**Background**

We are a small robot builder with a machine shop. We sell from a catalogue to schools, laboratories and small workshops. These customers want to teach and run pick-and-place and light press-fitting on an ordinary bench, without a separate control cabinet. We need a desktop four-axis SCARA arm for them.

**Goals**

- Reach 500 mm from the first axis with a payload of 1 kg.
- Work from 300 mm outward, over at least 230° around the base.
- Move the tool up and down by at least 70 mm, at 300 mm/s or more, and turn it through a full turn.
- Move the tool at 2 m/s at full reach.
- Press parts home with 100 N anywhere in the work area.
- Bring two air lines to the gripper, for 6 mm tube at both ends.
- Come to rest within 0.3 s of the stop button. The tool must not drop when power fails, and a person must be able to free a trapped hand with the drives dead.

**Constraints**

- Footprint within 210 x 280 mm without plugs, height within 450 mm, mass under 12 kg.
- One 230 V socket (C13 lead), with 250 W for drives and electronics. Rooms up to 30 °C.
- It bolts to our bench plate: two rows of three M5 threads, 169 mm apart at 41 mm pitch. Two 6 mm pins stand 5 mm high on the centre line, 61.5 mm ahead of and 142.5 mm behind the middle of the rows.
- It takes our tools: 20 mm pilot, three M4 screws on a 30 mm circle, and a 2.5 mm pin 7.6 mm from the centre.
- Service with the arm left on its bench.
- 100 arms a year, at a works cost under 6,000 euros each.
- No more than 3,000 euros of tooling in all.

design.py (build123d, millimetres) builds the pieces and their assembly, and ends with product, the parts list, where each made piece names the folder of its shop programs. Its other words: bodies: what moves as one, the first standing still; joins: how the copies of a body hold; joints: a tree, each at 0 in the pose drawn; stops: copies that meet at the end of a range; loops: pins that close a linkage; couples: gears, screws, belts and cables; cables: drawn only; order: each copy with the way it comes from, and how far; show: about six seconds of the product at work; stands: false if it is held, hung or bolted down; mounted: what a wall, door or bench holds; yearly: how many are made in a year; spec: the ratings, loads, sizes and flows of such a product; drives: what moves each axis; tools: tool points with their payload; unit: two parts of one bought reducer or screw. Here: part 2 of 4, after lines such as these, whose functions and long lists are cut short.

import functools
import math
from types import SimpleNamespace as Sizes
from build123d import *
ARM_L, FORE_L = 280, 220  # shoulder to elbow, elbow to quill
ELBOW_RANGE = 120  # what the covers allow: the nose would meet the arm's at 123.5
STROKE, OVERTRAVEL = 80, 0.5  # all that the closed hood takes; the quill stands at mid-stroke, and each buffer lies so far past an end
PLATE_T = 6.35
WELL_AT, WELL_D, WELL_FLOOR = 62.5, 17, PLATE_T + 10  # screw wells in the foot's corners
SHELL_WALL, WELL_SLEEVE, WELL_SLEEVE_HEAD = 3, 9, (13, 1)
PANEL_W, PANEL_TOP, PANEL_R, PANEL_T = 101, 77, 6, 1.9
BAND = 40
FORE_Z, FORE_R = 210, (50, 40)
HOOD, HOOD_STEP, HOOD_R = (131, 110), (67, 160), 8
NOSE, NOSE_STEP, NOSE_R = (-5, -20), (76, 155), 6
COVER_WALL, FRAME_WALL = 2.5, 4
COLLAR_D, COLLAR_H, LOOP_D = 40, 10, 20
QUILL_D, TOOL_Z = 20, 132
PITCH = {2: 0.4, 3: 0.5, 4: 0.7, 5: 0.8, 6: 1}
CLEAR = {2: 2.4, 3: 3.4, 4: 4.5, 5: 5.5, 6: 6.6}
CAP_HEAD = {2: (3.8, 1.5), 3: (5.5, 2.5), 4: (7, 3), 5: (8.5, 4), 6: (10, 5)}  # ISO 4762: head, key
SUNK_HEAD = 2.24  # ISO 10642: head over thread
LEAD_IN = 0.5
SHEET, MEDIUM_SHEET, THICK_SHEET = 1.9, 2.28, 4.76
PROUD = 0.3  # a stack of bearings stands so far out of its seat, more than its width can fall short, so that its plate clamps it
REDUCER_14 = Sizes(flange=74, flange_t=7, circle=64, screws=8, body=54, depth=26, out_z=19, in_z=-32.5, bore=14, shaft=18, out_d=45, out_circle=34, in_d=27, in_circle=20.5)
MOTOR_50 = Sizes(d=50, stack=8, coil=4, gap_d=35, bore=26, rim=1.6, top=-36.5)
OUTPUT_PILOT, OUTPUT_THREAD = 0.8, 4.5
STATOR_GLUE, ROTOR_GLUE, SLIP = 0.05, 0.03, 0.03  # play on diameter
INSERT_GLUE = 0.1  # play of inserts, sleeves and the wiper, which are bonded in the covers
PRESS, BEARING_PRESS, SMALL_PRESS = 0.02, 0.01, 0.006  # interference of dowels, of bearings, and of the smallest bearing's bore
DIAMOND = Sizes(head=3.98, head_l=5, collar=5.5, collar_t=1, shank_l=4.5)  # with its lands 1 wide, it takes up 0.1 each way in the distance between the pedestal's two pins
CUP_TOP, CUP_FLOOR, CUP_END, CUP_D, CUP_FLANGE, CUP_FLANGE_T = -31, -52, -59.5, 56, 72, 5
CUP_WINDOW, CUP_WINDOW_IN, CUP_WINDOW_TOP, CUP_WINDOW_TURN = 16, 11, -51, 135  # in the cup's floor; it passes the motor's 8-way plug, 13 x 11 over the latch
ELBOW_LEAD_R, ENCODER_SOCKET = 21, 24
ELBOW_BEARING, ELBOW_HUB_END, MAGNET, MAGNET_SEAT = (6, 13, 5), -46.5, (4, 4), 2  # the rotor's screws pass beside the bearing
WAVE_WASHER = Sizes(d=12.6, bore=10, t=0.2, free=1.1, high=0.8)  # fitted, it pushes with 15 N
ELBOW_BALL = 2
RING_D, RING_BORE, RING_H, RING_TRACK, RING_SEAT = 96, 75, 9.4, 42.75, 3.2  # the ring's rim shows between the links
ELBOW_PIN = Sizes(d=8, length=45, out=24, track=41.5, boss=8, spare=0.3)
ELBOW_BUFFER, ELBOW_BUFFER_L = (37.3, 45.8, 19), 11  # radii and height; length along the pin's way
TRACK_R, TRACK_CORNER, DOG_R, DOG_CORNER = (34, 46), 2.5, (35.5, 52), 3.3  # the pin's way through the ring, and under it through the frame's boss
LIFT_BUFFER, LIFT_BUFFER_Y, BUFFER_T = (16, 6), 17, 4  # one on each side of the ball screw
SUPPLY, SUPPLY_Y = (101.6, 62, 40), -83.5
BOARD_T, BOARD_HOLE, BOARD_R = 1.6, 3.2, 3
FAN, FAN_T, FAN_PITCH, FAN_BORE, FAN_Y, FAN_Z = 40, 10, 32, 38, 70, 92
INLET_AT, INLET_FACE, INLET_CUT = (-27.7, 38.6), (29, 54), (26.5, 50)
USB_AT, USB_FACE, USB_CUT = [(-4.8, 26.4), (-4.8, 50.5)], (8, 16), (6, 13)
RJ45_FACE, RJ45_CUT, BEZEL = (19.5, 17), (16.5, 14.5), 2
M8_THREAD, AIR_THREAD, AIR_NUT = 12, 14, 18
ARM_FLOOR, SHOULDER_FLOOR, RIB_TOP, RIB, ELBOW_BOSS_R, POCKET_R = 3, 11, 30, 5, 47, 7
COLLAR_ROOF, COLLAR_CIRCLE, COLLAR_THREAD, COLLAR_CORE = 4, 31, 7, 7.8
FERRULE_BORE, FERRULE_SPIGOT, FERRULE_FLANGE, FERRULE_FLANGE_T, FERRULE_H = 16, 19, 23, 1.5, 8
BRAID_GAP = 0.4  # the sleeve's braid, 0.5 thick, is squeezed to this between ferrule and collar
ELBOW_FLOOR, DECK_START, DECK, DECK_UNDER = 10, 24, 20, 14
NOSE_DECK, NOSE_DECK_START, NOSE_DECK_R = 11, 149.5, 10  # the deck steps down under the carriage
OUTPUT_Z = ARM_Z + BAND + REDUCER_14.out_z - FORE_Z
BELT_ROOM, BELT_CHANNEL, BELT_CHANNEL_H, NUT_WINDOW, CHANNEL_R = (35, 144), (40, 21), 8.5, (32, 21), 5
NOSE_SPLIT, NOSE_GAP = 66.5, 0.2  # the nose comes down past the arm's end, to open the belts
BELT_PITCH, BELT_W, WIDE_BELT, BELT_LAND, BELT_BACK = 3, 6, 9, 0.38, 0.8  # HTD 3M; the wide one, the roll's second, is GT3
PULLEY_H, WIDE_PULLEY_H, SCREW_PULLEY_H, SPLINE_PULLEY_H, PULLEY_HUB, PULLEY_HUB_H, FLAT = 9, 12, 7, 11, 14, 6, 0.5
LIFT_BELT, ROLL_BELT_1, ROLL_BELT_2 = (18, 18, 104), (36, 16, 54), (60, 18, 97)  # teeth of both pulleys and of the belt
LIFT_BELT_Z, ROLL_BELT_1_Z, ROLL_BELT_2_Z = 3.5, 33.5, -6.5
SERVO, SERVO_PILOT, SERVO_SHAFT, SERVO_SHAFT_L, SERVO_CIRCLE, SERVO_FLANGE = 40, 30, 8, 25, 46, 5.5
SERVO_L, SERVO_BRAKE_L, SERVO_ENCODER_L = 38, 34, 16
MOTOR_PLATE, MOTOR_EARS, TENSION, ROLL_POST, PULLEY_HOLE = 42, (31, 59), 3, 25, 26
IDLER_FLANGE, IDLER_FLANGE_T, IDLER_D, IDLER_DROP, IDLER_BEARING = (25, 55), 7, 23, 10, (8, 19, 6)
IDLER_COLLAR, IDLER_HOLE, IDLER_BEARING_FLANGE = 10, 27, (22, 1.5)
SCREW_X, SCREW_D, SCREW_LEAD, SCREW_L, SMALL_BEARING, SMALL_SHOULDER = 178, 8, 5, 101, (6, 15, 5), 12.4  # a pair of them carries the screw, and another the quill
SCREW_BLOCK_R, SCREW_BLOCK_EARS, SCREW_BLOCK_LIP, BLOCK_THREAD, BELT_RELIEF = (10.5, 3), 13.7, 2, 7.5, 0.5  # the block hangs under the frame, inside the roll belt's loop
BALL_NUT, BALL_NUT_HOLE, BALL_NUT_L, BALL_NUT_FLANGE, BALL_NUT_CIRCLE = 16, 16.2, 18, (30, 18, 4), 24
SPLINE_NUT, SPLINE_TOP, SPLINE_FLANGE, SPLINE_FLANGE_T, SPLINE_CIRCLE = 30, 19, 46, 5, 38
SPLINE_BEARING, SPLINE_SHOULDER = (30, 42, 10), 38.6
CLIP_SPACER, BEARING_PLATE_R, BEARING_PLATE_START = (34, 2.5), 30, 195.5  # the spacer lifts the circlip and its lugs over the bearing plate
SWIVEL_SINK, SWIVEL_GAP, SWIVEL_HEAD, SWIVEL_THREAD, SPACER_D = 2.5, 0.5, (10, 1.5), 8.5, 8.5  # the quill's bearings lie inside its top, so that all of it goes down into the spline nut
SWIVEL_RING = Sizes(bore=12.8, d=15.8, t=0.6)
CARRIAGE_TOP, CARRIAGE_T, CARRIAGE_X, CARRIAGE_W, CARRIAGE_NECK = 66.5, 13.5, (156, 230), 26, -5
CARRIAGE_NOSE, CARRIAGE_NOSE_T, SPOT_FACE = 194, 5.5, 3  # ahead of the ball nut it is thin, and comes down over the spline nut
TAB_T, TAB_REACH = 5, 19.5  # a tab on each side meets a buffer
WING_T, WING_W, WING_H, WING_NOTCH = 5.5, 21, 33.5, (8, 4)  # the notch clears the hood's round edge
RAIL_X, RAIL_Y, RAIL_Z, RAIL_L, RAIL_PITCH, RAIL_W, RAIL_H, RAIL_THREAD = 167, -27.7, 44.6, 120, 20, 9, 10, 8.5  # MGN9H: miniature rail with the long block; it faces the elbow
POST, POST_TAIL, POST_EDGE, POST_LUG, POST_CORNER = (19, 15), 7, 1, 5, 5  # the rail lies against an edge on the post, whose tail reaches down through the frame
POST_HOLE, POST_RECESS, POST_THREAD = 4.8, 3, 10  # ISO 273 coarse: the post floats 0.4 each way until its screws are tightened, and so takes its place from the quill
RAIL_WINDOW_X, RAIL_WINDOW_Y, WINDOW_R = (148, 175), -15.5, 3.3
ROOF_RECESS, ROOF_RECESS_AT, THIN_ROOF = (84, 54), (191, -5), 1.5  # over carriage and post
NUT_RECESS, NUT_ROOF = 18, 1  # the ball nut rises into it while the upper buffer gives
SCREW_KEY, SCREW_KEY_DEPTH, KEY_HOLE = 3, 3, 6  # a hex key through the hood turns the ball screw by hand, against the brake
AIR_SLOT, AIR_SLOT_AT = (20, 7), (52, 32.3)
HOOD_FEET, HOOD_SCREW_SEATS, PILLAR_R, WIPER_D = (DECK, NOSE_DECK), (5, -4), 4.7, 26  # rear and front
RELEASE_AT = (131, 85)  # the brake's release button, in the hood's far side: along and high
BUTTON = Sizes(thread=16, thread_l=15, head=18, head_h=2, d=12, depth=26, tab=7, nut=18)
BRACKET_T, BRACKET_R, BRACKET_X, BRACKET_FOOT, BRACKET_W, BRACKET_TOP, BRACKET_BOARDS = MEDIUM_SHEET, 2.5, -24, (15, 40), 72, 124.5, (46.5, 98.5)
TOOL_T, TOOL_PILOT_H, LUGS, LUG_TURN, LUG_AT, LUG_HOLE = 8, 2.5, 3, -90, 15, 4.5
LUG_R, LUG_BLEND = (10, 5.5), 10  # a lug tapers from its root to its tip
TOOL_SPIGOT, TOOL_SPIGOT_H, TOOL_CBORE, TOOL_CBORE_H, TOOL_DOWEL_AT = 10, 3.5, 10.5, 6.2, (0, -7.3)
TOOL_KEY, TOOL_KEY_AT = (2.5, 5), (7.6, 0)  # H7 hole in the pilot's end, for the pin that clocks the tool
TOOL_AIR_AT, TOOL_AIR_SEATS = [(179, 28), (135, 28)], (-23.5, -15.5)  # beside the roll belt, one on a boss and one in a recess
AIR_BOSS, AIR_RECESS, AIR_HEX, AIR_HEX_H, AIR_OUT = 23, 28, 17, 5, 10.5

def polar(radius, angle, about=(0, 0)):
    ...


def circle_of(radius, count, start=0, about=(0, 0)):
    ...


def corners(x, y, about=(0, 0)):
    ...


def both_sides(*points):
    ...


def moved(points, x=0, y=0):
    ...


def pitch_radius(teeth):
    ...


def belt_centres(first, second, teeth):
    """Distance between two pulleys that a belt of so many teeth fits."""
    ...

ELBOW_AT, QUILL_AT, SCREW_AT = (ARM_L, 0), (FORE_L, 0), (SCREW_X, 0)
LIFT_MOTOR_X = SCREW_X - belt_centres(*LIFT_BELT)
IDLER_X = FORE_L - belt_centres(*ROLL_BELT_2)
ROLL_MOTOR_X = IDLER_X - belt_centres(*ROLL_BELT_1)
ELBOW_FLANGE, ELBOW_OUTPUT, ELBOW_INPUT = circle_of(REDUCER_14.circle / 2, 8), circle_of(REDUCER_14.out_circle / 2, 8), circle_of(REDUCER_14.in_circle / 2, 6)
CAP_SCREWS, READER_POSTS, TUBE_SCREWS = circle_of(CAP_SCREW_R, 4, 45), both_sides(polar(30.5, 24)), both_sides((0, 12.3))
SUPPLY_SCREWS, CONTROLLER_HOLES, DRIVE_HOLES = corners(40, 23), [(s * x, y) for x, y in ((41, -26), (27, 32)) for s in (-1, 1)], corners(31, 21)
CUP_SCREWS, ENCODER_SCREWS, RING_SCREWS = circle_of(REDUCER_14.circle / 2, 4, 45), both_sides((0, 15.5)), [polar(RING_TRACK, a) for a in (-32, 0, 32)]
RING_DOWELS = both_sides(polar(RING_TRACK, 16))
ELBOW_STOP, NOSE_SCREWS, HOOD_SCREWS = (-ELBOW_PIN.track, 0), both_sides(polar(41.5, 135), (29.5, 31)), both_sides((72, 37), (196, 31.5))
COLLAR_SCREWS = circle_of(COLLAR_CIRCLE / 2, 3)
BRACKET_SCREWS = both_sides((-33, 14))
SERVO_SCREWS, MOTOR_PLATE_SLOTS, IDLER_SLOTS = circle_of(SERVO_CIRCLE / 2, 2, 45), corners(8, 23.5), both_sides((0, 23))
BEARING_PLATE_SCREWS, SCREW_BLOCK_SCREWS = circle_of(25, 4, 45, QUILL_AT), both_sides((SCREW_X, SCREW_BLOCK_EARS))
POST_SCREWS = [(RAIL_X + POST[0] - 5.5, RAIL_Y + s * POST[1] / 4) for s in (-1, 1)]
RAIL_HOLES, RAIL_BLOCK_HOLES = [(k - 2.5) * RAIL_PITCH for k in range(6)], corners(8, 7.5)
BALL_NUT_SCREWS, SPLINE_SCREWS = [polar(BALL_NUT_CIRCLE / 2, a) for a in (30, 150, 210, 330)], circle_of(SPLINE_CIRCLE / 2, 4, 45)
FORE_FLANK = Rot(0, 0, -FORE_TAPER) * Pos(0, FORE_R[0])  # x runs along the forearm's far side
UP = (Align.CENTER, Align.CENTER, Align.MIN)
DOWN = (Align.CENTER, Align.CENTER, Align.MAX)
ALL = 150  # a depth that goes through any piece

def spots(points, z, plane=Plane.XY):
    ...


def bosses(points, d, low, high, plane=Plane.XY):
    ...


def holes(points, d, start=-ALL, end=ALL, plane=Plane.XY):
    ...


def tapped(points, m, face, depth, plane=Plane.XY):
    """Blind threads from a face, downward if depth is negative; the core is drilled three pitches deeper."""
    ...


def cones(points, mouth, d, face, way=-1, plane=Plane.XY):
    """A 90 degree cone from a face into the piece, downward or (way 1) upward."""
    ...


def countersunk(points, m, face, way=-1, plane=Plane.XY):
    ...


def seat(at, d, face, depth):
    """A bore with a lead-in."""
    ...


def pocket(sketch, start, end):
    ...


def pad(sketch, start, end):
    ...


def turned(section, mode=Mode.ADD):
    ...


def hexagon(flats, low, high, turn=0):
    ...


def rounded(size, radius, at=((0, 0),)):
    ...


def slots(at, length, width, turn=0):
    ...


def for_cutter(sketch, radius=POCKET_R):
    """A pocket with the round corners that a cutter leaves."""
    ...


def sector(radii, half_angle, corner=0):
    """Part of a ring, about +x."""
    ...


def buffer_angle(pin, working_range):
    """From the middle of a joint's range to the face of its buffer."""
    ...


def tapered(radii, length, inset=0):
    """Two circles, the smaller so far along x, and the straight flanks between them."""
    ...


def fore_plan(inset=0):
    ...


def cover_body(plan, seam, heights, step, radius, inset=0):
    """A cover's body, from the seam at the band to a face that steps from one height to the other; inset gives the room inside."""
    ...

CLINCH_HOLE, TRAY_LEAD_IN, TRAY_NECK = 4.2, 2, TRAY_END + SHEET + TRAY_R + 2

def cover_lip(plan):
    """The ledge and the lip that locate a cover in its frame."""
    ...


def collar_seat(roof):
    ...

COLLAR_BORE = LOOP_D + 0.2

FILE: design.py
def collar_section():
    bore, recess, deep = COLLAR_BORE / 2, FERRULE_FLANGE / 2 + 0.2, FERRULE_FLANGE_T + BRAID_GAP
    return [(bore, COLLAR_H, LEAD_IN), (COLLAR_D / 2, COLLAR_H, 1), (COLLAR_D / 2, 0), (recess, 0, 0.3), (recess, deep), (bore, deep, LEAD_IN)]


def make_loop_collar():
    with BuildPart() as collar:
        turned(collar_section())
        holes(COLLAR_SCREWS, 3, 0, COLLAR_THREAD)
        holes(COLLAR_SCREWS, 3 - PITCH[3], 0, COLLAR_CORE)
    return collar.part


# ================================================================ elbow
ELBOW_SHAFT_END = CUP_FLOOR - ELBOW_BEARING[2]
WASHER_SEAT = ELBOW_SHAFT_END - WAVE_WASHER.high


def motor_cup_section():
    """The bearing's outer ring slides in its seat, on a wave washer; the reducer's own bearings locate the shaft."""
    pilot, stator, bearing = (REDUCER_14.body - SLIP) / 2, (MOTOR_50.d + STATOR_GLUE) / 2, (ELBOW_BEARING[1] + SLIP) / 2
    shoulder, lip = MOTOR_50.top - MOTOR_50.stack, WAVE_WASHER.bore / 2
    return [(stator, CUP_TOP, LEAD_IN), (pilot, CUP_TOP, LEAD_IN), (pilot, -BAND), (CUP_FLANGE / 2, -BAND), (CUP_FLANGE / 2, -BAND - CUP_FLANGE_T, LEAD_IN),
            (CUP_D / 2, -BAND - CUP_FLANGE_T), (CUP_D / 2, CUP_END, LEAD_IN), (lip, CUP_END), (lip, WASHER_SEAT), (bearing, WASHER_SEAT), (bearing, CUP_FLOOR, LEAD_IN),
            (MOTOR_50.d / 2 - 1, CUP_FLOOR), (MOTOR_50.d / 2 - 1, shoulder), (stator, shoulder)]


def cup_window():
    """Plug and lead go through it ahead of the stator."""
    return rounded((CUP_D / 2, CUP_WINDOW), 3.3, [(CUP_WINDOW_IN + CUP_D / 4, 0)]).rotate(Axis.Z, CUP_WINDOW_TURN)


def make_elbow_motor_cup():
    with BuildPart() as cup:
        turned(motor_cup_section())
        holes(CUP_SCREWS, CLEAR[3])
        holes(ENCODER_SCREWS, 2)
        pocket(cup_window(), CUP_END, CUP_WINDOW_TOP)
    return cup.part


def elbow_shaft_section():
    face, socket, rotor, journal = REDUCER_14.in_z, REDUCER_14.in_d / 2, (MOTOR_50.bore - ROTOR_GLUE) / 2, (ELBOW_BEARING[0] + SMALL_PRESS) / 2
    magnet = MAGNET[0] / 2 + 0.05
    return [(socket, face + 3, LEAD_IN), (socket + 2, face + 3), (socket + 2, MOTOR_50.top + 2), (rotor, MOTOR_50.top + 2), (rotor, ELBOW_HUB_END, 0.3), (journal + 1, ELBOW_HUB_END),
            (journal + 1, CUP_FLOOR), (journal, CUP_FLOOR), (journal, ELBOW_SHAFT_END, 0.3), (magnet, ELBOW_SHAFT_END), (magnet, ELBOW_SHAFT_END + MAGNET_SEAT), (0, ELBOW_SHAFT_END + MAGNET_SEAT), (0, face), (socket, face)]


def make_elbow_rotor_shaft():
    with BuildPart() as shaft:
        turned(elbow_shaft_section())
        holes(ELBOW_INPUT, CLEAR[3])
    return shaft.part


def elbow_ring_section():
    return [(RING_BORE / 2, RING_H), (RING_D / 2, RING_H, LEAD_IN), (RING_D / 2, 0), (RING_BORE / 2, 0, LEAD_IN)]


ELBOW_BUFFER_HALF = math.degrees(ELBOW_BUFFER_L / 2 / ELBOW_PIN.track)
TRACK_END = buffer_angle(ELBOW_PIN, ELBOW_RANGE) + 2 * ELBOW_BUFFER_HALF


def elbow_track():
    """The way of the stop pin, with a buffer at each end."""
    return sector(TRACK_R, TRACK_END, TRACK_CORNER).rotate(Axis.Z, 180)


def elbow_pin_way():
    """What is cut from the frame's boss; a dog stays at the front, and the buffers have room to bulge beside it."""
    return Pos(ELBOW_AT) * sector(DOG_R, TRACK_END, DOG_CORNER).rotate(Axis.Z, 180)


def make_elbow_ring():
    with BuildPart() as ring:
        turned(elbow_ring_section())
        pocket(elbow_track(), RING_H, 0)
        holes(RING_SCREWS, 6, RING_SEAT, RING_H)
        holes(RING_SCREWS, CLEAR[3])
        holes(RING_DOWELS, 4 + SLIP)
    return ring.part


def elbow_buffer_blank():
    return sector(ELBOW_BUFFER[:2], ELBOW_BUFFER_HALF, TRACK_CORNER)


def make_elbow_buffer():  # takes 1.3 J, the forearm at 230 degrees a second, before the covers meet; the drive keeps under that near the ends of the range
    with BuildPart() as buffer:
        pad(elbow_buffer_blank(), 0, ELBOW_BUFFER[2])
    return buffer.part


# ================================================================ forearm
def elbow_pocket():
    with BuildSketch() as cell:
        add(fore_plan(FRAME_WALL))
        split(bisect_by=Plane.YZ.offset(DECK_START), keep=Keep.BOTTOM)
        with Locations(ELBOW_STOP):
            Circle(ELBOW_PIN.boss, mode=Mode.SUBTRACT)
    return for_cutter(cell.sketch)


def inside_forearm(start, end, radius, side=FORE_R[0]):
    """A pocket between the frame's walls, from the near one up to a side."""
    with BuildSketch() as room:
        add(fore_plan(FRAME_WALL))
        with Locations((start, side)):
            Rectangle(end - start, 2 * FORE_R[0], align=(Align.MIN, Align.MAX), mode=Mode.INTERSECT)
    return for_cutter(room.sketch, radius)


def belt_room():
    return inside_forearm(*BELT_ROOM, POCKET_R)


def nose_deck():
    return inside_forearm(NOSE_DECK_START, FORE_L + FORE_R[1], NOSE_DECK_R)


def rail_window():
    return inside_forearm(*RAIL_WINDOW_X, WINDOW_R, RAIL_WINDOW_Y)


def belt_channel():
    return rounded(BELT_CHANNEL, CHANNEL_R, [((BELT_ROOM[1] + SCREW_X - NUT_WINDOW[0] / 2) / 2, 0)])


def nut_window():
    return rounded(NUT_WINDOW, CHANNEL_R, [SCREW_AT])


def post_recess():
    """For the heads of the post's screws, beside the roll belt."""
    return rounded((POST[0], POST[1] + 2), WINDOW_R, [(RAIL_X + POST[0] / 2, RAIL_Y)])


DECK_THREADS = moved(MOTOR_PLATE_SLOTS, LIFT_MOTOR_X) + moved(MOTOR_PLATE_SLOTS, ROLL_MOTOR_X) + moved(IDLER_SLOTS, IDLER_X)
STACK_TOP = NOSE_DECK + PROUD
SPLINE_LIP = STACK_TOP - SPLINE_BEARING[2]
SMALL_SEAT, SPLINE_SEAT = (bearing[1] - BEARING_PRESS for bearing in (SMALL_BEARING, SPLINE_BEARING))


def make_forearm_frame():
    with BuildPart() as frame:
        pad(fore_plan(), 0, BAND)
        pocket(fore_plan(FRAME_WALL), BAND, DECK)
        pocket(elbow_pocket(), DECK, ELBOW_FLOOR)
        pocket(nose_deck(), DECK, NOSE_DECK)
        pocket(belt_room(), 0, DECK_UNDER)
        pocket(belt_channel(), 0, BELT_CHANNEL_H)
        holes([(0, 0)], REDUCER_14.body + 2, 0, OUTPUT_Z - OUTPUT_PILOT)
        holes([(0, 0)], REDUCER_14.out_d + SLIP, 0, OUTPUT_Z)
        holes([(0, 0)], REDUCER_14.shaft + 2)
        holes(ELBOW_OUTPUT + HOOD_SCREWS, CLEAR[3])
        seat(ELBOW_STOP, ELBOW_PIN.d - PRESS, 0, DECK)
        holes(BRACKET_SCREWS, 4)
        holes(DECK_THREADS + NOSE_SCREWS[:2] + BEARING_PLATE_SCREWS, 3)
        tapped(NOSE_SCREWS[2:], 3, 0, 8)
        holes([(LIFT_MOTOR_X, 0)], PULLEY_HOLE)
        holes([(IDLER_X, 0)], IDLER_HOLE)
        pocket(rail_window(), DECK, 0)
        pocket(post_recess(), 0, POST_RECESS)
        holes(POST_SCREWS, POST_HOLE)
        pocket(slots([AIR_SLOT_AT], *AIR_SLOT), DECK, DECK_UNDER)
        pocket(nut_window(), NOSE_DECK, 0)
        tapped(SCREW_BLOCK_SCREWS, 3, 0, BLOCK_THREAD)
        seat(QUILL_AT, SPLINE_SEAT, NOSE_DECK, SPLINE_LIP - NOSE_DECK)
        holes([QUILL_AT], SPLINE_SHOULDER)
    return frame.part


def make_hood():
    form = (fore_plan, BAND, HOOD, HOOD_STEP, HOOD_R)
    with BuildPart() as lip:
        add(cover_lip(fore_plan))
        with Locations(((DECK_START + FORE_L) / 2, 0, BAND)):
            Box(FORE_L - DECK_START, 2 * FORE_R[0], 10, mode=Mode.SUBTRACT)  # the lip stays at both ends
    with BuildPart() as webs:  # from the pillars to the wall
        with spots([(x, y + math.copysign(6, y)) for x, y in HOOD_SCREWS], BAND):
            Box(COVER_WALL, 12, HOOD[0], align=UP)
        add(cover_body(*form, COVER_WALL / 2), mode=Mode.INTERSECT)
    with BuildPart() as hood:
        add(cover_body(*form))
        add(cover_body(*form, COVER_WALL), mode=Mode.SUBTRACT)
        pocket(rounded(ROOF_RECESS, 3, [ROOF_RECESS_AT]), HOOD[1] - HOOD_R, HOOD[1] - THIN_ROOF)
        holes([SCREW_AT], NUT_RECESS, HOOD[1] - HOOD_R, HOOD[1] - NUT_ROOF)
        holes([SCREW_AT], KEY_HOLE, HOOD[1] - HOOD_R, HOOD[1] + 1)
        add(lip.part)
        add(webs.part)
        for points, foot, roof in zip((HOOD_SCREWS[:2], HOOD_SCREWS[2:]), HOOD_FEET, HOOD):
            bosses(points, 8, foot, roof - 1.2)
            holes(points, 4 + INSERT_GLUE, foot, foot + 8)
        holes([RELEASE_AT], BUTTON.thread + 0.3, 0, 2 * COVER_WALL, Plane(FORE_FLANK * Plane.XZ.location))
        collar_seat(HOOD[0])
    return hood.part


def nose_body(inset=0):
    """Inset gives the room inside."""
    (x, y), recess = TOOL_AIR_AT[1], AIR_RECESS + 2 * inset
    with BuildPart() as body:
        add(cover_body(fore_plan, 0, NOSE, NOSE_STEP, NOSE_R, inset))
        pocket(slots([(x, y + AIR_RECESS / 2)], recess + AIR_RECESS, recess, 90), TOOL_AIR_SEATS[1] + inset, NOSE[1])  # open to the side, for a spanner
    return body.part


@functools.cache
def nose_wall():
    with BuildPart() as wall:
        add(nose_body())
        add(nose_body(COVER_WALL), mode=Mode.SUBTRACT)
    return wall.part


def make_elbow_skirt():
    with BuildPart() as skirt:
        add(nose_wall())
        split(bisect_by=Plane.YZ.offset(NOSE_SPLIT - NOSE_GAP), keep=Keep.BOTTOM)
        bosses(NOSE_SCREWS, 10, NOSE[0] + 1, 0)
        countersunk(NOSE_SCREWS, 3, NOSE[0], 1)
        holes([(0, 0)], REDUCER_14.circle + 8)
        holes([ELBOW_STOP], ELBOW_PIN.d + 0.6)
    return skirt.part


def make_nose_cover():
    with BuildPart() as cover:
        add(nose_wall())
        split(bisect_by=Plane.YZ.offset(NOSE_SPLIT))
        for points, floor, top, screw_seat in zip((HOOD_SCREWS[:2], HOOD_SCREWS[2:]), NOSE, (DECK_UNDER, 0), HOOD_SCREW_SEATS):
            bosses(points, 2 * PILLAR_R, floor + 1, top)
            holes(points, 6.2, NOSE[1], screw_seat)
        holes(HOOD_SCREWS, CLEAR[3])
        bosses(TOOL_AIR_AT[:1], AIR_BOSS, TOOL_AIR_SEATS[0], NOSE[1] + COVER_WALL + 1)
        with BuildSketch() as well:  # keeps the fitting from turning
            with Locations(TOOL_AIR_AT[0]):
                RegularPolygon(AIR_HEX / 2 + 0.2, 6, major_radius=False)
        pocket(well.sketch, TOOL_AIR_SEATS[0] + COVER_WALL, 0)
        holes([QUILL_AT], WIPER_D + INSERT_GLUE)
        holes(TOOL_AIR_AT, AIR_THREAD + 0.4)
    return cover.part


BRACKET_POSTS = [(y, z + up) for z in BRACKET_BOARDS for y, up in DRIVE_HOLES]
BRACKET_CLIP = BRACKET_POSTS[6]  # the corner that carries the cable's clip
BRACKET_NECK, BRACKET_NOTCH = ELBOW_FLOOR + 8, 2 * ELBOW_PIN.boss + 3  # the notch clears the stop pin's boss

def make_board_bracket():
    back, front, toe, outer = BRACKET_X, BRACKET_X + BRACKET_T, BRACKET_X - BRACKET_FOOT[0], BRACKET_R + BRACKET_T
    with BuildPart() as bracket:
        with BuildSketch(Plane.XZ) as section:
            Polygon((toe, ELBOW_FLOOR), (front, ELBOW_FLOOR), (front, BRACKET_NECK), (back, BRACKET_NECK), (back, ELBOW_FLOOR + BRACKET_T), (toe, ELBOW_FLOOR + BRACKET_T), align=None)
            fillet(section.vertices().sort_by_distance((front, ELBOW_FLOOR, 0))[0], outer)
            fillet(section.vertices().sort_by_distance((back, ELBOW_FLOOR + BRACKET_T, 0))[0], BRACKET_R)
        extrude(amount=BRACKET_FOOT[1] / 2, both=True)
        extrude(Plane.YZ.offset(back) * rounded((BRACKET_W, BRACKET_TOP - BRACKET_NECK), 3, [(0, (BRACKET_TOP + BRACKET_NECK) / 2)]), amount=BRACKET_T)
        holes(BRACKET_SCREWS, CLEAR[4])
        holes([ELBOW_STOP], BRACKET_NOTCH)
        holes(BRACKET_POSTS, CLINCH_HOLE, plane=Plane.YZ)
    return bracket.part


def motor_plate_blank():
    with BuildSketch() as blank:
        RectangleRounded(MOTOR_PLATE, MOTOR_PLATE, 2)
        RectangleRounded(*MOTOR_EARS, 2)
        Circle(SERVO_PILOT / 2 + 0.15, mode=Mode.SUBTRACT)
        add(slots(MOTOR_PLATE_SLOTS, CLEAR[3] + TENSION, CLEAR[3]), mode=Mode.SUBTRACT)
    return blank.sketch


def make_motor_plate():
    with BuildPart() as plate:
        pad(motor_plate_blank(), 0, THICK_SHEET)
        holes(SERVO_SCREWS, 4)
    return plate.part


IDLER_SEAT = IDLER_BEARING[1] - BEARING_PRESS


def make_idler_block():
    with BuildPart() as block:
        pad(rounded(IDLER_FLANGE, 3), 0, IDLER_FLANGE_T)
        bosses([(0, 0)], IDLER_D, -IDLER_DROP, 0)
        seat((0, 0), IDLER_SEAT, IDLER_FLANGE_T, -IDLER_FLANGE_T - IDLER_DROP)
        cones([(0, 0)], IDLER_SEAT + 2 * LEAD_IN, IDLER_SEAT, -IDLER_DROP, 1)
        pocket(slots(IDLER_SLOTS, CLEAR[3] + TENSION, CLEAR[3]), 0, IDLER_FLANGE_T)
    return block.part


HUB_MIDDLE = (PULLEY_H + PULLEY_HUB_H) / 2  # from a pulley's belt to the set screw in its hub
IDLER_FLATS, IDLER_FLAT_L = (ROLL_BELT_2_Z, ROLL_BELT_1_Z + HUB_MIDDLE), 4.76
IDLER_LOW, IDLER_HIGH = DECK - IDLER_DROP - IDLER_BEARING_FLANGE[1], DECK + IDLER_FLANGE_T + IDLER_BEARING_FLANGE[1]  # outer faces of the flanged bearings


def idler_shaft_section():
    """Only its plain collar turns inside the lift belt, 2 from the teeth."""
    r, collar = IDLER_BEARING[0] / 2, IDLER_COLLAR / 2
    low, step, high = ROLL_BELT_2_Z - WIDE_PULLEY_H / 2, ROLL_BELT_2_Z + WIDE_PULLEY_H / 2, ROLL_BELT_1_Z + PULLEY_H / 2 + PULLEY_HUB_H + 1
    return [(0, high), (r, high, LEAD_IN), (r, IDLER_LOW), (collar, IDLER_LOW), (collar, step), (r, step), (r, low, LEAD_IN), (0, low)]


def make_idler_shaft():
    with BuildPart() as shaft:
        turned(idler_shaft_section())
        with Locations(*[(IDLER_BEARING[0] / 2 - FLAT, 0, z) for z in IDLER_FLATS]):
            Box(2, IDLER_COLLAR, IDLER_FLAT_L, align=(Align.MIN, Align.CENTER, Align.CENTER), mode=Mode.SUBTRACT)
    return shaft.part


def bearing_plate_blank():
    with BuildSketch() as blank:
        with Locations(QUILL_AT):
            Circle(BEARING_PLATE_R)
        split(bisect_by=Plane.YZ.offset(BEARING_PLATE_START))
        for points, d in (([QUILL_AT], SPLINE_SHOULDER), (BEARING_PLATE_SCREWS, CLEAR[3])):
            with Locations(*points):
                Circle(d / 2, mode=Mode.SUBTRACT)
    return blank.sketch


def make_bearing_plate():
    with BuildPart() as plate:
        pad(bearing_plate_blank(), 0, SHEET)
    return plate.part


SCREW_BEARING_Z = -SCREW_BLOCK_LIP - 2 * SMALL_BEARING[2]
SCREW_BLOCK_LOW = SCREW_BEARING_Z + PROUD


def screw_block_plan():
    with BuildSketch() as plan:
        with Locations(SCREW_AT):
            with PolarLocations(0, 2, 90):
                add(tapered(SCREW_BLOCK_R, SCREW_BLOCK_EARS))
    return plan.sketch


def make_screw_block():
    with BuildPart() as block:
        pad(screw_block_plan(), 0, SCREW_BLOCK_LOW)
        pocket(nut_window(), 0, -BELT_RELIEF)  # under the pulley and both runs of the lift belt; only the ears bear on the frame
        holes([SCREW_AT], SMALL_SHOULDER)
        seat(SCREW_AT, SMALL_SEAT, SCREW_BLOCK_LOW, -SCREW_BLOCK_LIP - SCREW_BLOCK_LOW)
        holes(SCREW_BLOCK_SCREWS, CLEAR[3])
    return block.part


def screw_plate_blank():
    with BuildSketch() as blank:
        add(screw_block_plan())
        for points, d in (([SCREW_AT], SMALL_SHOULDER), (SCREW_BLOCK_SCREWS, CLEAR[3])):
            with Locations(*points):
                Circle(d / 2, mode=Mode.SUBTRACT)
    return blank.sketch


def make_screw_plate():
    with BuildPart() as plate:
        pad(screw_plate_blank(), 0, SHEET)
    return plate.part


def lift_buffer_blank():
    return rounded(LIFT_BUFFER, 1)


def make_lift_buffer():
    with BuildPart() as buffer:
        pad(lift_buffer_blank(), 0, BUFFER_T)
    return buffer.part


CARRIAGE_Z, NOSE_UNDER, TRAVEL = CARRIAGE_TOP - CARRIAGE_T, CARRIAGE_TOP - CARRIAGE_NOSE_T, STROKE / 2 + OVERTRAVEL
LOW_TAB_TOP, HIGH_TAB_UNDER = CARRIAGE_Z + TAB_T, NOSE_DECK + BUFFER_T + TRAVEL
POST_LOW, LUG_UNDER = RAIL_Z - RAIL_L / 2, LOW_TAB_TOP + TRAVEL + BUFFER_T  # the post's lug reaches over the low tab, with the upper buffer
POST_TOP = LUG_UNDER + POST_LUG


def rail_post_outline():
    """Seen along the forearm."""
    side, reach = RAIL_Y + POST[1] / 2, LIFT_BUFFER[1] / 2 - LIFT_BUFFER_Y
    with BuildSketch(Plane.YZ.offset(RAIL_X - POST_EDGE)) as outline:
        with Locations((side, POST_LOW)):
            Rectangle(POST[1], POST_TOP - POST_LOW, align=(Align.MAX, Align.MIN))
        chamfer(outline.vertices().group_by(Axis.Y)[-1].sort_by(Axis.X)[0], POST_CORNER)
        with Locations((side, LUG_UNDER)):
            Rectangle(reach - side, POST_LUG, align=Align.MIN)
        with Locations((side, LUG_UNDER - WINDOW_R)):
            Circle(WINDOW_R, mode=Mode.SUBTRACT)  # relief for the cutter
    return outline.sketch


def make_rail_post():
    with BuildPart() as post:
        extrude(rail_post_outline(), amount=POST[0] + POST_EDGE, dir=(1, 0, 0))
        with Locations((RAIL_X, RAIL_Y + RAIL_W / 2, RAIL_Z)):
            Box(2 * POST_EDGE, POST[1], ALL, align=(Align.MAX, Align.MAX, Align.CENTER), mode=Mode.SUBTRACT)  # the rail's seat
        with Locations((RAIL_X + POST_TAIL, RAIL_Y, NOSE_DECK)):
            Box(POST[0], 2 * POST[1], ALL, align=(Align.MIN, Align.CENTER, Align.MAX), mode=Mode.SUBTRACT)  # the foot
        tapped([(RAIL_Y, RAIL_Z + z) for z in RAIL_HOLES], 3, RAIL_X, RAIL_THREAD, Plane.YZ)
        tapped(POST_SCREWS, 4, NOSE_DECK, POST_THREAD)
    return post.part


WING_X, WING_END, WING_Z = RAIL_X - RAIL_H - WING_T, RAIL_Y - WING_W / 2, CARRIAGE_TOP - WING_H
WING_HOLES = [(RAIL_Y + y, RAIL_Z + z) for z, y in RAIL_BLOCK_HOLES]


def wing_plan():
    with BuildSketch() as plan:
        with Locations((WING_X, WING_END)):
            Rectangle(WING_T, WING_W, align=Align.MIN)
    return plan.sketch


def carriage_plan():
    """At the rear it keeps clear of the idler's pulley."""
    (rear, front), half, face = CARRIAGE_X, CARRIAGE_W / 2, WING_X + WING_T
    with BuildSketch() as plan:
        Polygon((WING_X, WING_END), (face, WING_END), (face, -half), (front, -half), (front, half), (rear, half), (rear, CARRIAGE_NECK), (WING_X, -half), align=None)
        with Locations(SCREW_AT):
            Rectangle(LIFT_BUFFER[0], 2 * TAB_REACH)
        fillet([plan.vertices().sort_by_distance((x, y, 0))[0] for x, y in
                [(face, -half), (rear, CARRIAGE_NECK), *both_sides((front, half)), *corners(LIFT_BUFFER[0] / 2, half, SCREW_AT)]], WINDOW_R)
    return plan.sketch


def beside_carriage(side):
    """What is cut from a tab, over or under it."""
    return rounded((2.5 * LIFT_BUFFER[0], 2 * POCKET_R + 1), POCKET_R, [(SCREW_X, side * (CARRIAGE_W + 2 * POCKET_R + 1) / 2)])


def wing_notch():
    return rounded((WING_T + 2 * POCKET_R + 1, 2 * WING_NOTCH[0]), POCKET_R, [(WING_X + WING_T / 2, WING_END)])


def under_nose():
    length = CARRIAGE_X[1] - CARRIAGE_NOSE + POCKET_R
    return rounded((length, CARRIAGE_W + 2 * POCKET_R + 2), POCKET_R, [(CARRIAGE_NOSE + length / 2, 0)])


def make_carriage():
    with BuildPart() as carriage:
        pad(carriage_plan(), CARRIAGE_Z, CARRIAGE_TOP)
        pad(wing_plan(), WING_Z, CARRIAGE_Z)
        pocket(wing_notch(), CARRIAGE_TOP, CARRIAGE_TOP - WING_NOTCH[1])
        pocket(beside_carriage(-1), CARRIAGE_TOP, LOW_TAB_TOP)
        pocket(beside_carriage(1), CARRIAGE_Z, HIGH_TAB_UNDER)
        pocket(under_nose(), CARRIAGE_Z, NOSE_UNDER)
        holes([SCREW_AT], BALL_NUT_HOLE)
        holes(moved(BALL_NUT_SCREWS, SCREW_X) + [QUILL_AT], CLEAR[3])
        holes(moved(BALL_NUT_SCREWS, SCREW_X) + [QUILL_AT], 6, CARRIAGE_TOP - SPOT_FACE, CARRIAGE_TOP)
        holes(WING_HOLES, CLEAR[3], WING_X, WING_X + WING_T, Plane.YZ)
    return carriage.part


QUILL_TOP = NOSE_UNDER - SWIVEL_GAP
SWIVEL_TOP = QUILL_TOP - SWIVEL_SINK
SWIVEL_LOW = SWIVEL_TOP - 2 * SMALL_BEARING[2]


def swivel_pin_section():
    """It stops short of the carriage, so that its screw clamps both inner rings and the spacer."""
    r, head, end = (SMALL_BEARING[0] - SMALL_PRESS) / 2, SWIVEL_HEAD[0] / 2, SWIVEL_LOW - SWIVEL_HEAD[1]
    return [(0, QUILL_TOP), (r, QUILL_TOP, 0.3), (r, SWIVEL_LOW), (head, SWIVEL_LOW), (head, end), (0, end)]


def make_swivel_pin():
    with BuildPart() as pin:
        turned(swivel_pin_section())
        tapped([(0, 0)], 3, QUILL_TOP, -SWIVEL_THREAD)
    return pin.part


LUG_HOLES, TOOL_TOP = circle_of(LUG_AT, LUGS, LUG_TURN), TOOL_PILOT_H + TOOL_T


def tool_flange_plan():
    with BuildSketch() as plan:
        with PolarLocations(0, LUGS, LUG_TURN):
            add(tapered(LUG_R, LUG_AT))
        fillet(plan.vertices().sort_by_distance((0, 0, 0))[:LUGS], LUG_BLEND)
    return plan.sketch


def make_tool_flange():
    with BuildPart() as flange:
        pad(tool_flange_plan(), TOOL_PILOT_H, TOOL_TOP)
        bosses([(0, 0)], QUILL_D, 0, TOOL_PILOT_H)  # pilot for the tool
        bosses([(0, 0)], TOOL_SPIGOT - SLIP, TOOL_TOP, TOOL_TOP + TOOL_SPIGOT_H)
        chamfer(flange.edges().group_by(Axis.Z)[-1], LEAD_IN)
        holes(LUG_HOLES, LUG_HOLE)
        holes([(0, 0)], CLEAR[6])
        holes([(0, 0)], TOOL_CBORE, 0, TOOL_CBORE_H)
        holes([TOOL_DOWEL_AT], 3 - PRESS, TOOL_TOP - 4, TOOL_TOP)
        holes([TOOL_KEY_AT], TOOL_KEY[0], 0, TOOL_KEY[1])
    return flange.part


# ================================================================ bought parts, to the sizes in which such parts are sold
def shank(m, length, top=0):
    return [(m / 2, top), (m / 2, -length, 0.1 * m), (0, -length)]


def hex_socket(flats, top, depth):
    with BuildSketch() as outline:
        RegularPolygon(flats / 2, 6, major_radius=False)
    pocket(outline.sketch, top, top - depth)


@functools.cache
def cap_screw(m, length):  # ISO 4762
    head, key = CAP_HEAD[m]
    with BuildPart() as screw:
        turned([(0, m), (head / 2, m, 0.08 * m), (head / 2, 0), *shank(m, length)])
        hex_socket(key, m, 0.55 * m)
    return screw.part


@functools.cache
def sunk_screw(m, length):  # ISO 10642
    with BuildPart() as screw:
        turned([(0, 0), (SUNK_HEAD * m / 2, 0), *shank(m, length, (1 - SUNK_HEAD) * m / 2)])
        hex_socket({2: 1.3, 3: 2, 4: 2.5}[m], 0, 0.44 * m)
    return screw.part


@functools.cache
def button_screw(length):  # ISO 7380, M3
    with BuildPart() as screw:
        turned([(0, 1.65), (1.3, 1.65), (2.3, 1), (2.85, 0.25), (2.85, 0), *shank(3, length)])
        hex_socket(2, 1.65, 1)
    return screw.part


@functools.cache
def set_screw(length):  # ISO 4026, M3
    with BuildPart() as screw:
        turned([(0, 0), *shank(3, length)])
        hex_socket(1.5, 0, 1.5)
    return screw.part


@functools.cache
def dowel(d, length):  # ISO 2338 and ISO 8734
    with BuildPart() as pin:
        turned([(0, length), (d / 2, length, 0.1 * d), (d / 2, 0, 0.1 * d), (0, 0)])
    return pin.part


@functools.cache
def sleeve(bore, d, low, high):
    with BuildPart() as ring:
        bosses([(0, 0)], d, low, high)
        holes([(0, 0)], bore)
    return ring.part


@functools.cache
def nut(thread, flats, high):
    corner = flats / math.sqrt(3)
    with BuildPart() as part:
        hexagon(flats, 0, high)
        turned([(thread / 2, 0), (flats / 2, 0), (corner + 0.1, 0.7), (corner + 0.1, high - 0.7), (flats / 2, high), (thread / 2, high)], Mode.INTERSECT)
    return part.part


def make_diamond_pin():
    """Its head bears on two lands, and locates along y only."""
    r, collar, under = DIAMOND.head / 2, DIAMOND.collar / 2, -DIAMOND.collar_t
    tip = under - DIAMOND.head_l
    with BuildPart() as pin:
        turned([(0, DIAMOND.shank_l), (2, DIAMOND.shank_l, 0.4), (2, 0), (collar, 0), (collar, under), (r, under), (r, tip, 0.4), (0, tip)])
        with BuildSketch() as relief:
            Circle(3.5)
            Polygon((1.5, 0), (0, 3), (-1.5, 0), (0, -3), align=None, mode=Mode.SUBTRACT)
        pocket(relief.sketch, tip, under)
    return pin.part


def post_depth(length):
    return min(length - 1.5, 6)


@functools.cache
def standoff(length):  # M3, male and female
    with BuildPart() as post:
        turned([(0, length), (3.245, length, 0.44), (3.245, 0, 0.44), (0, 0)])
        with BuildSketch() as outline:
            RegularPolygon(2.75, 6, major_radius=False, rotation=30)
        extrude(outline.sketch, amount=length, mode=Mode.INTERSECT)
        turned([(0, 0), (1.175, 0), (1.175, -0.75), *shank(3, 6, -0.75)])
        holes([(0, 0)], 3, length, length - post_depth(length))
    return post.part


@functools.cache
def bearing_ring(size, outer, flange=None):
    bore, d, width = size
    land = 0.1625 * (d - bore)
    if not outer:
        return sleeve(bore, bore + 2 * land, 0, width)
    with BuildPart() as ring:  # with its shields
        turned([(bore / 2 + land + 0.25, 0.3), (d / 2 - land, 0.3), (d / 2 - land, 0), (d / 2, 0), (d / 2, width), (d / 2 - land, width), (d / 2 - land, width - 0.3), (bore / 2 + land + 0.25, width - 0.3)])
        if flange:
            add(sleeve(d - 1, flange[0], 0, flange[1]))
    return ring.part


def floating_ring(outer):
    """The elbow's tail bearing: its outer ring, drawn as one with the row of balls, hangs in the inner ring's groove."""
    bore, d, width = ELBOW_BEARING
    with BuildPart() as ring:
        add(bearing_ring(ELBOW_BEARING, outer))
        with Locations((0, 0, width / 2)):
            Torus((bore + d) / 4, (ELBOW_BALL + (0 if outer else SLIP)) / 2, mode=Mode.ADD if outer else Mode.SUBTRACT)
    return ring.part


def make_circlip():  # DIN 471, 30 x 1.5
    with BuildPart() as clip:
        bosses([(-0.8, 0)], 34, 0, 1.5)
        pad(sector((14.3, 19.3), 19), 0, 1.5)  # lugs
        holes([(0, 0)], 28.6)
        with Locations((16, 0)):
            Box(8, 2, 4, mode=Mode.SUBTRACT)
        holes(both_sides((16.5, 3.3)), 2)
    return clip.part


def make_swivel_ring():
    with BuildPart() as ring:
        add(sleeve(SWIVEL_RING.bore, SWIVEL_RING.d, 0, SWIVEL_RING.t))
        Box(SWIVEL_RING.d, 3, 4, align=(Align.MIN, Align.CENTER, Align.CENTER), mode=Mode.SUBTRACT)
    return ring.part


def make_fan():
    with BuildPart() as fan:
        pad(rounded((FAN, FAN), 4), 0, FAN_T)
        holes([(0, 0)], FAN_BORE)
        holes(corners(FAN_PITCH / 2, FAN_PITCH / 2), CLEAR[3])
        bosses([(0, 0)], 20, 0, FAN_T - 0.5)
        for turn in (45, 135):
            pad(slots([(0, 0)], FAN_BORE + 1.5, 2, turn), 0, 1.5)  # struts
        with Locations(*[Rot(0, 0, 360 * k / 7) * Pos(13.5, 0, 5.5) * Rot(40, 0, 0) for k in range(7)]):
            Box(9, 9, 0.8)  # blades
    return fan.part


def reducer_housing(unit):
    body, top, shaft, output = unit.body / 2, unit.out_z - 1, unit.shaft / 2 + 0.45, unit.out_d / 2 + 0.45
    with BuildPart() as case:
        turned([(shaft, -unit.depth), (body, -unit.depth, 0.8), (body, 0), (unit.flange / 2, 0), (unit.flange / 2, unit.flange_t), (body, unit.flange_t), (body, top, 0.8), (output, top), (output, 2), (shaft, 2)])
        holes(circle_of(unit.circle / 2, unit.screws), 3.5)
    return case.part


def reducer_output(unit):
    shaft, top = unit.shaft / 2, unit.out_z
    with BuildPart() as disc:  # runs in the unit's crossed roller bearing
        turned([(shaft + 0.45, 2.3), (unit.out_d / 2, 2.3, 0.5), (unit.out_d / 2, top, 0.3), (shaft + 2.5, top), (shaft + 2.5, top - 1), (shaft + 0.45, top - 1)])
        holes(circle_of(unit.out_circle / 2, unit.screws), 3, top, top - OUTPUT_THREAD)
    return disc.part


def reducer_input(unit):
    step = -unit.depth - 0.4
    with BuildPart() as shaft:
        turned([(unit.bore / 2, unit.in_z), (unit.in_d / 2, unit.in_z), (unit.in_d / 2, step), (unit.shaft / 2, step), (unit.shaft / 2, unit.out_z + 1, 0.5), (unit.bore / 2, unit.out_z + 1)])
        holes(circle_of(unit.in_circle / 2, 6), 3, unit.in_z, unit.in_z + OUTPUT_THREAD)
    return shaft.part


def motor_stack(motor):
    with BuildPart() as stack:
        add(sleeve(motor.gap_d, motor.d, motor.top - motor.stack, motor.top))
        with PolarLocations(motor.gap_d / 2, 18):
            Box(2.4, 1.2, ALL, mode=Mode.SUBTRACT)  # slot mouths
    return stack.part


def motor_windings(motor):
    outer, inner, low = motor.d / 2 - motor.rim, motor.gap_d / 2 + 1.3, motor.top - motor.stack
    with BuildPart() as windings:
        for face, tip in ((motor.top, motor.top + motor.coil), (low, low - motor.coil)):
            turned([(inner, face), (outer, face), (outer, tip, 1.2), (inner, tip, 1.2)])
            with Locations((0, 0, tip)):
                with PolarLocations((outer + inner) / 2, 18, 10):
                    Box(outer - inner + 2, 0.9, 1.5 * motor.coil, mode=Mode.SUBTRACT)
    return windings.part


def motor_hall_board(motor):
    low, middle = motor.top - motor.stack - motor.coil, (motor.d / 2 - motor.rim + motor.gap_d / 2 + 1.3) / 2
    with BuildPart() as board:
        add(sleeve(motor.gap_d + 0.8, 2 * middle + 4, low - 1.2, low))
        with spots([(middle, 0)], low - 1.2):
            Box(2, 7, 1.3, align=DOWN)
    return board.part


def motor_rotor(motor):
    outer = motor.gap_d / 2 - 0.6
    with BuildPart() as rotor:
        add(sleeve(motor.bore, 2 * outer, motor.top - motor.stack - 2, motor.top + 2))
        with PolarLocations(outer, 20):
            Box(4, 0.5, ALL, mode=Mode.SUBTRACT)  # between the magnets
    return rotor.part


def make_encoder_reader():
    with BuildPart() as reader:
        with BuildSketch() as sector:
            Circle(37.5)
            Circle(21, mode=Mode.SUBTRACT)
            Polygon((0, 0), polar(60, -32), polar(60, 32), align=None, mode=Mode.INTERSECT)
        pad(sector.sketch, 0, BOARD_T)
        pad(rounded((4, 6), 0.2, [(24, 0)]), BOARD_T, BOARD_T + 1.5)  # the sensor
        pad(rounded((5, 10), 0.2, [(32, 0)]), 0, -4)  # the socket
        holes(READER_POSTS, BOARD_HOLE)
    return reader.part


def make_shell_sleeve():
    with BuildPart() as limiter:
        bosses([(0, 0)], WELL_SLEEVE, PLATE_T, WELL_FLOOR)
        bosses([(0, 0)], WELL_SLEEVE_HEAD[0], WELL_FLOOR - WELL_SLEEVE_HEAD[1], WELL_FLOOR)
        holes([(0, 0)], 6.4)
    return limiter.part


def make_elbow_encoder():
    with BuildPart() as encoder:
        pad(slots([(0, 0)], 37, 8, 90), -2, 0)
        bosses([(0, 0)], 25, -3.5, 0)
        pad(rounded((13, 8), 0.5, [(-ENCODER_SOCKET + 6.5, 0)]), -4, 0)  # socket of its lead
        holes([(0, 0)], 10, 0, -0.8)
        holes(ENCODER_SCREWS, CLEAR[2])
    return encoder.part


def servo_section(low, high, size=SERVO):
    with BuildSketch() as outline:
        RectangleRounded(size, size, 4)
        with Locations(*[(1.25 * x, 1.25 * y) for x, y in SERVO_SCREWS]):
            Rectangle(16, 16, mode=Mode.SUBTRACT)  # ways to the two screws
    pad(outline.sketch, low, high)


@functools.cache
def make_servo_case():  # 40 mm servo flange
    with BuildPart() as case:
        pad(rounded((SERVO, SERVO), 2), 0, SERVO_FLANGE)
        servo_section(SERVO_FLANGE, SERVO_L)
        bosses([(0, 0)], SERVO_PILOT, -2.5, 0)
        holes(SERVO_SCREWS, CLEAR[4])
        holes([(0, 0)], SERVO_SHAFT + 0.1, -3, SERVO_L - 2)
    return case.part


@functools.cache
def make_servo_shaft():
    with BuildPart() as shaft:
        turned([(0, SERVO_L - 2.05), *shank(SERVO_SHAFT, SERVO_SHAFT_L, SERVO_L - 2.05)])
        with Locations((SERVO_SHAFT / 2 - FLAT, 0, -6)):
            Box(2, SERVO_SHAFT, SERVO_SHAFT_L, align=(Align.MIN, Align.CENTER, Align.MAX), mode=Mode.SUBTRACT)
    return shaft.part


@functools.cache
def servo_pack(length, size):
    with BuildPart() as pack:
        servo_section(0, length, size)
    return pack.part


def toothed_rim(teeth, high, flanged):
    """Its belt runs at z = 0. One pulley of each pair has no flanges, so that the belt slides on from the side."""
    tips, half = pitch_radius(teeth) - BELT_LAND, high / 2
    with BuildSketch() as toothed:
        Circle(tips)
        with PolarLocations(tips - 0.3, teeth):
            Circle(0.95, mode=Mode.SUBTRACT)
    pad(toothed.sketch, -half, half)
    for low in (-half, half - 1) if flanged else ():
        bosses([(0, 0)], 2 * tips + 4.5, low, low + 1)


@functools.cache
def pulley(teeth, bore, flanged=True):  # the hub, with one set screw, is on top
    with BuildPart() as wheel:
        toothed_rim(teeth, PULLEY_H, flanged)
        bosses([(0, 0)], PULLEY_HUB, PULLEY_H / 2, PULLEY_H / 2 + PULLEY_HUB_H)
        holes([(0, HUB_MIDDLE)], 3, 0, PULLEY_HUB, Plane.YZ)
        holes([(0, 0)], bore)
    return wheel.part


def plain_pulley(teeth, high, bore, flanged):  # it has no hub, for want of height: the set screw lies sunk under a tooth gap
    with BuildPart() as wheel:
        toothed_rim(teeth, high, flanged)
        holes([(0, 0)], 3, 0, PULLEY_HUB, Plane.YZ)
        holes([(0, 0)], bore)
    return wheel.part


def make_spline_pulley():  # screwed to the spline nut's flange; its boss bears on the bearing
    half = SPLINE_PULLEY_H / 2
    with BuildPart() as wheel:
        toothed_rim(ROLL_BELT_2[0], SPLINE_PULLEY_H, False)
        bosses([(0, 0)], SPLINE_NUT + 3.8, half, SPLINE_LIP - ROLL_BELT_2_Z)
        holes(SPLINE_SCREWS, 3, -half, half)
        holes([(0, 0)], SPLINE_NUT)
    return wheel.part


def belt(first, second, teeth, width=BELT_W):
    """Round a pulley at the origin and one toward -x; the teeth are drawn on the straight runs."""
    r1, r2, c = pitch_radius(first), pitch_radius(second), belt_centres(first, second, teeth)
    lean = 90 + math.degrees(math.asin((r1 - r2) / c))
    with BuildPart() as loop:
        for grow, mode in ((BELT_BACK, Mode.ADD), (-BELT_LAND, Mode.SUBTRACT)):
            a, b = polar(r1 + grow, lean), polar(r2 + grow, lean, (-c, 0))
            with BuildSketch() as outline:
                with BuildLine():
                    ThreePointArc(a, (r1 + grow, 0), (a[0], -a[1]))
                    Line((a[0], -a[1]), (b[0], -b[1]))
                    ThreePointArc((b[0], -b[1]), (-c - r2 - grow, 0), b)
                    Line(b, a)
                make_face()
            extrude(outline.sketch, amount=width / 2, both=True, mode=mode)
        run = math.dist(a, b)
        along = [s / run for s in range(12, int(run) - 6, BELT_PITCH)]
        bosses(both_sides(*[(a[0] + (b[0] - a[0]) * t, a[1] + (b[1] - a[1]) * t) for t in along]), 2, -width / 2, width / 2)
    return loop.part


SCREW_SHOULDER, SCREW_END = LIFT_BELT_Z + SCREW_PULLEY_H / 2, SCREW_BEARING_Z - 4


def make_ball_screw():
    journal, top = SMALL_BEARING[0] / 2, SCREW_SHOULDER + SCREW_L
    with BuildPart() as screw:
        turned([(0, top), (SCREW_D / 2, top, 0.5), (SCREW_D / 2, SCREW_SHOULDER), (journal, SCREW_SHOULDER), (journal, SCREW_END, 0.5), (0, SCREW_END)])
        hex_socket(SCREW_KEY, top, SCREW_KEY_DEPTH)
        with Locations((journal - FLAT, 0, LIFT_BELT_Z)):
            Box(2, 6, 4, align=(Align.MIN, Align.CENTER, Align.CENTER), mode=Mode.SUBTRACT)
    return screw.part


def make_ball_nut():
    across, flats, thick = BALL_NUT_FLANGE
    with BuildPart() as part:
        bosses([(0, 0)], across, -thick, 0)
        Box(across, flats, 2 * thick, mode=Mode.INTERSECT)
        bosses([(0, 0)], BALL_NUT, 0, BALL_NUT_L - thick)
        holes([(0, 0)], SCREW_D)
        holes(BALL_NUT_SCREWS, 3)
    return part.part


def rail_section(grow=0):
    with BuildSketch(Plane.YZ) as section:
        with Locations((0, -grow)):
            Rectangle(RAIL_W + 2 * grow, 6.5 + 2 * grow, align=(Align.CENTER, Align.MIN))
        with Locations(*[(s * 4.7, 4.4) for s in (-1, 1)]):
            Circle(1 - grow, mode=Mode.SUBTRACT)  # ball tracks
    return section.sketch


def make_rail():
    with BuildPart() as rail:
        extrude(rail_section(), amount=RAIL_L / 2, both=True)
        holes([(x, 0) for x in RAIL_HOLES], 3.5)
        holes([(x, 0) for x in RAIL_HOLES], 6, 3, 7)
    return rail.part


def make_rail_block():
    with BuildPart() as block:
        with Locations((0, 0, 2)):
            Box(29.9, 20, RAIL_H - 2, align=UP)
            Box(39.9, 19.6, RAIL_H - 2.3, align=UP)  # end caps
        extrude(rail_section(0.03), amount=RAIL_L, both=True, mode=Mode.SUBTRACT)
        holes(RAIL_BLOCK_HOLES, 3, RAIL_H, RAIL_H - 3.2)
    return block.part


SPLINE_FLANGE_TOP, CIRCLIP_Z = ROLL_BELT_2_Z - SPLINE_PULLEY_H / 2, STACK_TOP + CLIP_SPACER[1]
SPLINE_LOW, SPLINE_TRACKS = SPLINE_FLANGE_TOP - SPLINE_FLANGE_T, circle_of(QUILL_D / 2 + 1, 2)
QUILL_LOW = TOOL_Z + TOOL_TOP - FORE_Z
QUILL_SOCKET, QUILL_TAP = TOOL_SPIGOT_H + 0.5, 16


def make_spline_nut():
    r, bore = SPLINE_NUT / 2, QUILL_D / 2 + 0.03
    with BuildPart() as part:
        turned([(bore, SPLINE_LOW), (SPLINE_FLANGE / 2, SPLINE_LOW), (SPLINE_FLANGE / 2, SPLINE_FLANGE_TOP), (r, SPLINE_FLANGE_TOP), (r, CIRCLIP_Z), (r - 0.7, CIRCLIP_Z),
                (r - 0.7, CIRCLIP_Z + 1.55), (r, CIRCLIP_Z + 1.55), (r, SPLINE_TOP, 0.8), (bore, SPLINE_TOP)])
        bosses(SPLINE_TRACKS, 3.94, SPLINE_LOW + 2, SPLINE_TOP - 2)  # the rows of balls
        holes(SPLINE_SCREWS, CLEAR[3])
        cones(SPLINE_SCREWS, SUNK_HEAD * 3, CLEAR[3], SPLINE_LOW, 1)
    return part.part

def make_quill():
    with BuildPart() as quill:
        turned([(0, QUILL_TOP), (QUILL_D / 2, QUILL_TOP, LEAD_IN), (QUILL_D / 2, QUILL_LOW), (0, QUILL_LOW)])
        holes(SPLINE_TRACKS, 4)  # ball grooves
        seat((0, 0), SMALL_SEAT, QUILL_TOP, SWIVEL_LOW - QUILL_TOP)
        holes([(0, 0)], SWIVEL_RING.d, SWIVEL_TOP, SWIVEL_TOP + SWIVEL_RING.t + 0.05)
        holes([(0, 0)], SMALL_SHOULDER, SWIVEL_LOW, SWIVEL_LOW - SWIVEL_HEAD[1] - 1)
        seat((0, 0), TOOL_SPIGOT, QUILL_LOW, QUILL_SOCKET)
        holes([(0, 0)], 6, QUILL_LOW, QUILL_LOW + QUILL_TAP)
        holes([TOOL_DOWEL_AT], 3.03, QUILL_LOW, QUILL_LOW + 5)
    return quill.part


SUPPLY_STEP = (11, 18)
SUPPLY_TERMINALS = {name: (x, 5.5 - SUPPLY[1] / 2) for name, x in (("live", -38), ("neutral", -28.5), ("earth", -19), ("minus", -3), ("plus", 3.5))}


def make_power_supply():
    length, width, high = SUPPLY
    with BuildPart() as supply:
        Box(*SUPPLY, align=UP)
        with Locations((0, -width / 2, SUPPLY_STEP[1])):
            Box(length, 2 * SUPPLY_STEP[0], high, align=UP, mode=Mode.SUBTRACT)
        bosses(SUPPLY_TERMINALS.values(), 5.5, SUPPLY_STEP[1], SUPPLY_STEP[1] + 5)
        pocket(slots([(8 * k, 5) for k in range(-5, 6)], 38, 3, 90), high, high - 1)  # vents
        holes(SUPPLY_SCREWS, 3, 0, 5)
    return supply.part


def snap_barbs(half, width):
    """Two barbs that catch behind the rear panel."""
    for s in (-1, 1):
        with BuildSketch(Plane.XZ) as barb:
            Polygon((s * (half - 0.2), -PANEL_T), (s * (half + 0.45), -PANEL_T), (s * (half - 0.2), -PANEL_T - 4), align=None)
        extrude(barb.sketch, amount=width / 2, both=True)


def bezel(face, cut, depth):
    pad(face, 0, BEZEL)
    pad(cut, -depth, 0)


INLET_Y, ROCKER_Y, ROCKER = -14.3, 15.4, (16, 10.5)
INLET_PINS = [(-7, INLET_Y + 2), (7, INLET_Y + 2), (0, INLET_Y - 2)]


def make_mains_inlet():  # IEC 60320 C14
    with BuildPart() as inlet:
        bezel(rounded(INLET_FACE, 2), rounded((INLET_CUT[0] - 0.1, INLET_CUT[1] - 0.1), 1), 22)
        chamfer(inlet.edges().group_by(Axis.Z)[-1], 0.7)
        snap_barbs(INLET_CUT[0] / 2, 12)
        with BuildSketch() as mouth:
            with Locations((0, INLET_Y)):
                Rectangle(24.4, 16.6)
            chamfer(mouth.vertices().group_by(Axis.Y)[0], 4.2)
        pocket(mouth.sketch, BEZEL, BEZEL - 17)
        pad(rounded((2, 4), 0.2, INLET_PINS), BEZEL - 17, BEZEL - 3)
        pocket(rounded(ROCKER, 0.2, [(0, ROCKER_Y)]), BEZEL, -4)
        for size, y in (((22, 16), ROCKER_Y - 0.5), ((24.4, 10), 0)):  # seams of the switch and of the fuse drawer
            pocket(rounded(size, 0.5, [(0, y)]) - rounded((size[0] - 0.6, size[1] - 0.6), 0.3, [(0, y)]), BEZEL, BEZEL - 0.4)
        pad(rounded((4.8, 0.8), 0.1, INLET_PINS), -22, -28)  # tabs
    return inlet.part


def make_mains_rocker():
    half = ROCKER[0] / 2 - 0.1
    with BuildPart() as rocker:
        with BuildSketch(Plane.XZ):
            Polygon((-half, -4), (half, -4), (half, BEZEL + 4.5), (0, BEZEL + 1.2), (-half, BEZEL + 0.6), align=None)
        extrude(amount=ROCKER[1] / 2 - 0.1, both=True)
    return rocker.part


def make_usb_socket():  # USB-C
    with BuildPart() as socket:
        bezel(slots([(0, 0)], USB_FACE[1], USB_FACE[0], 90), slots([(0, 0)], USB_CUT[1] - 0.1, USB_CUT[0] - 0.1, 90), 14)
        fillet(socket.edges().group_by(Axis.Z)[-1], 1.2)
        snap_barbs(USB_CUT[0] / 2, 4)
        pocket(slots([(0, 0)], 8.4, 2.6, 90), BEZEL, BEZEL - 6.2)
        pad(rounded((0.7, 6.7), 0.1), BEZEL - 6.2, BEZEL - 1.5)
    return socket.part
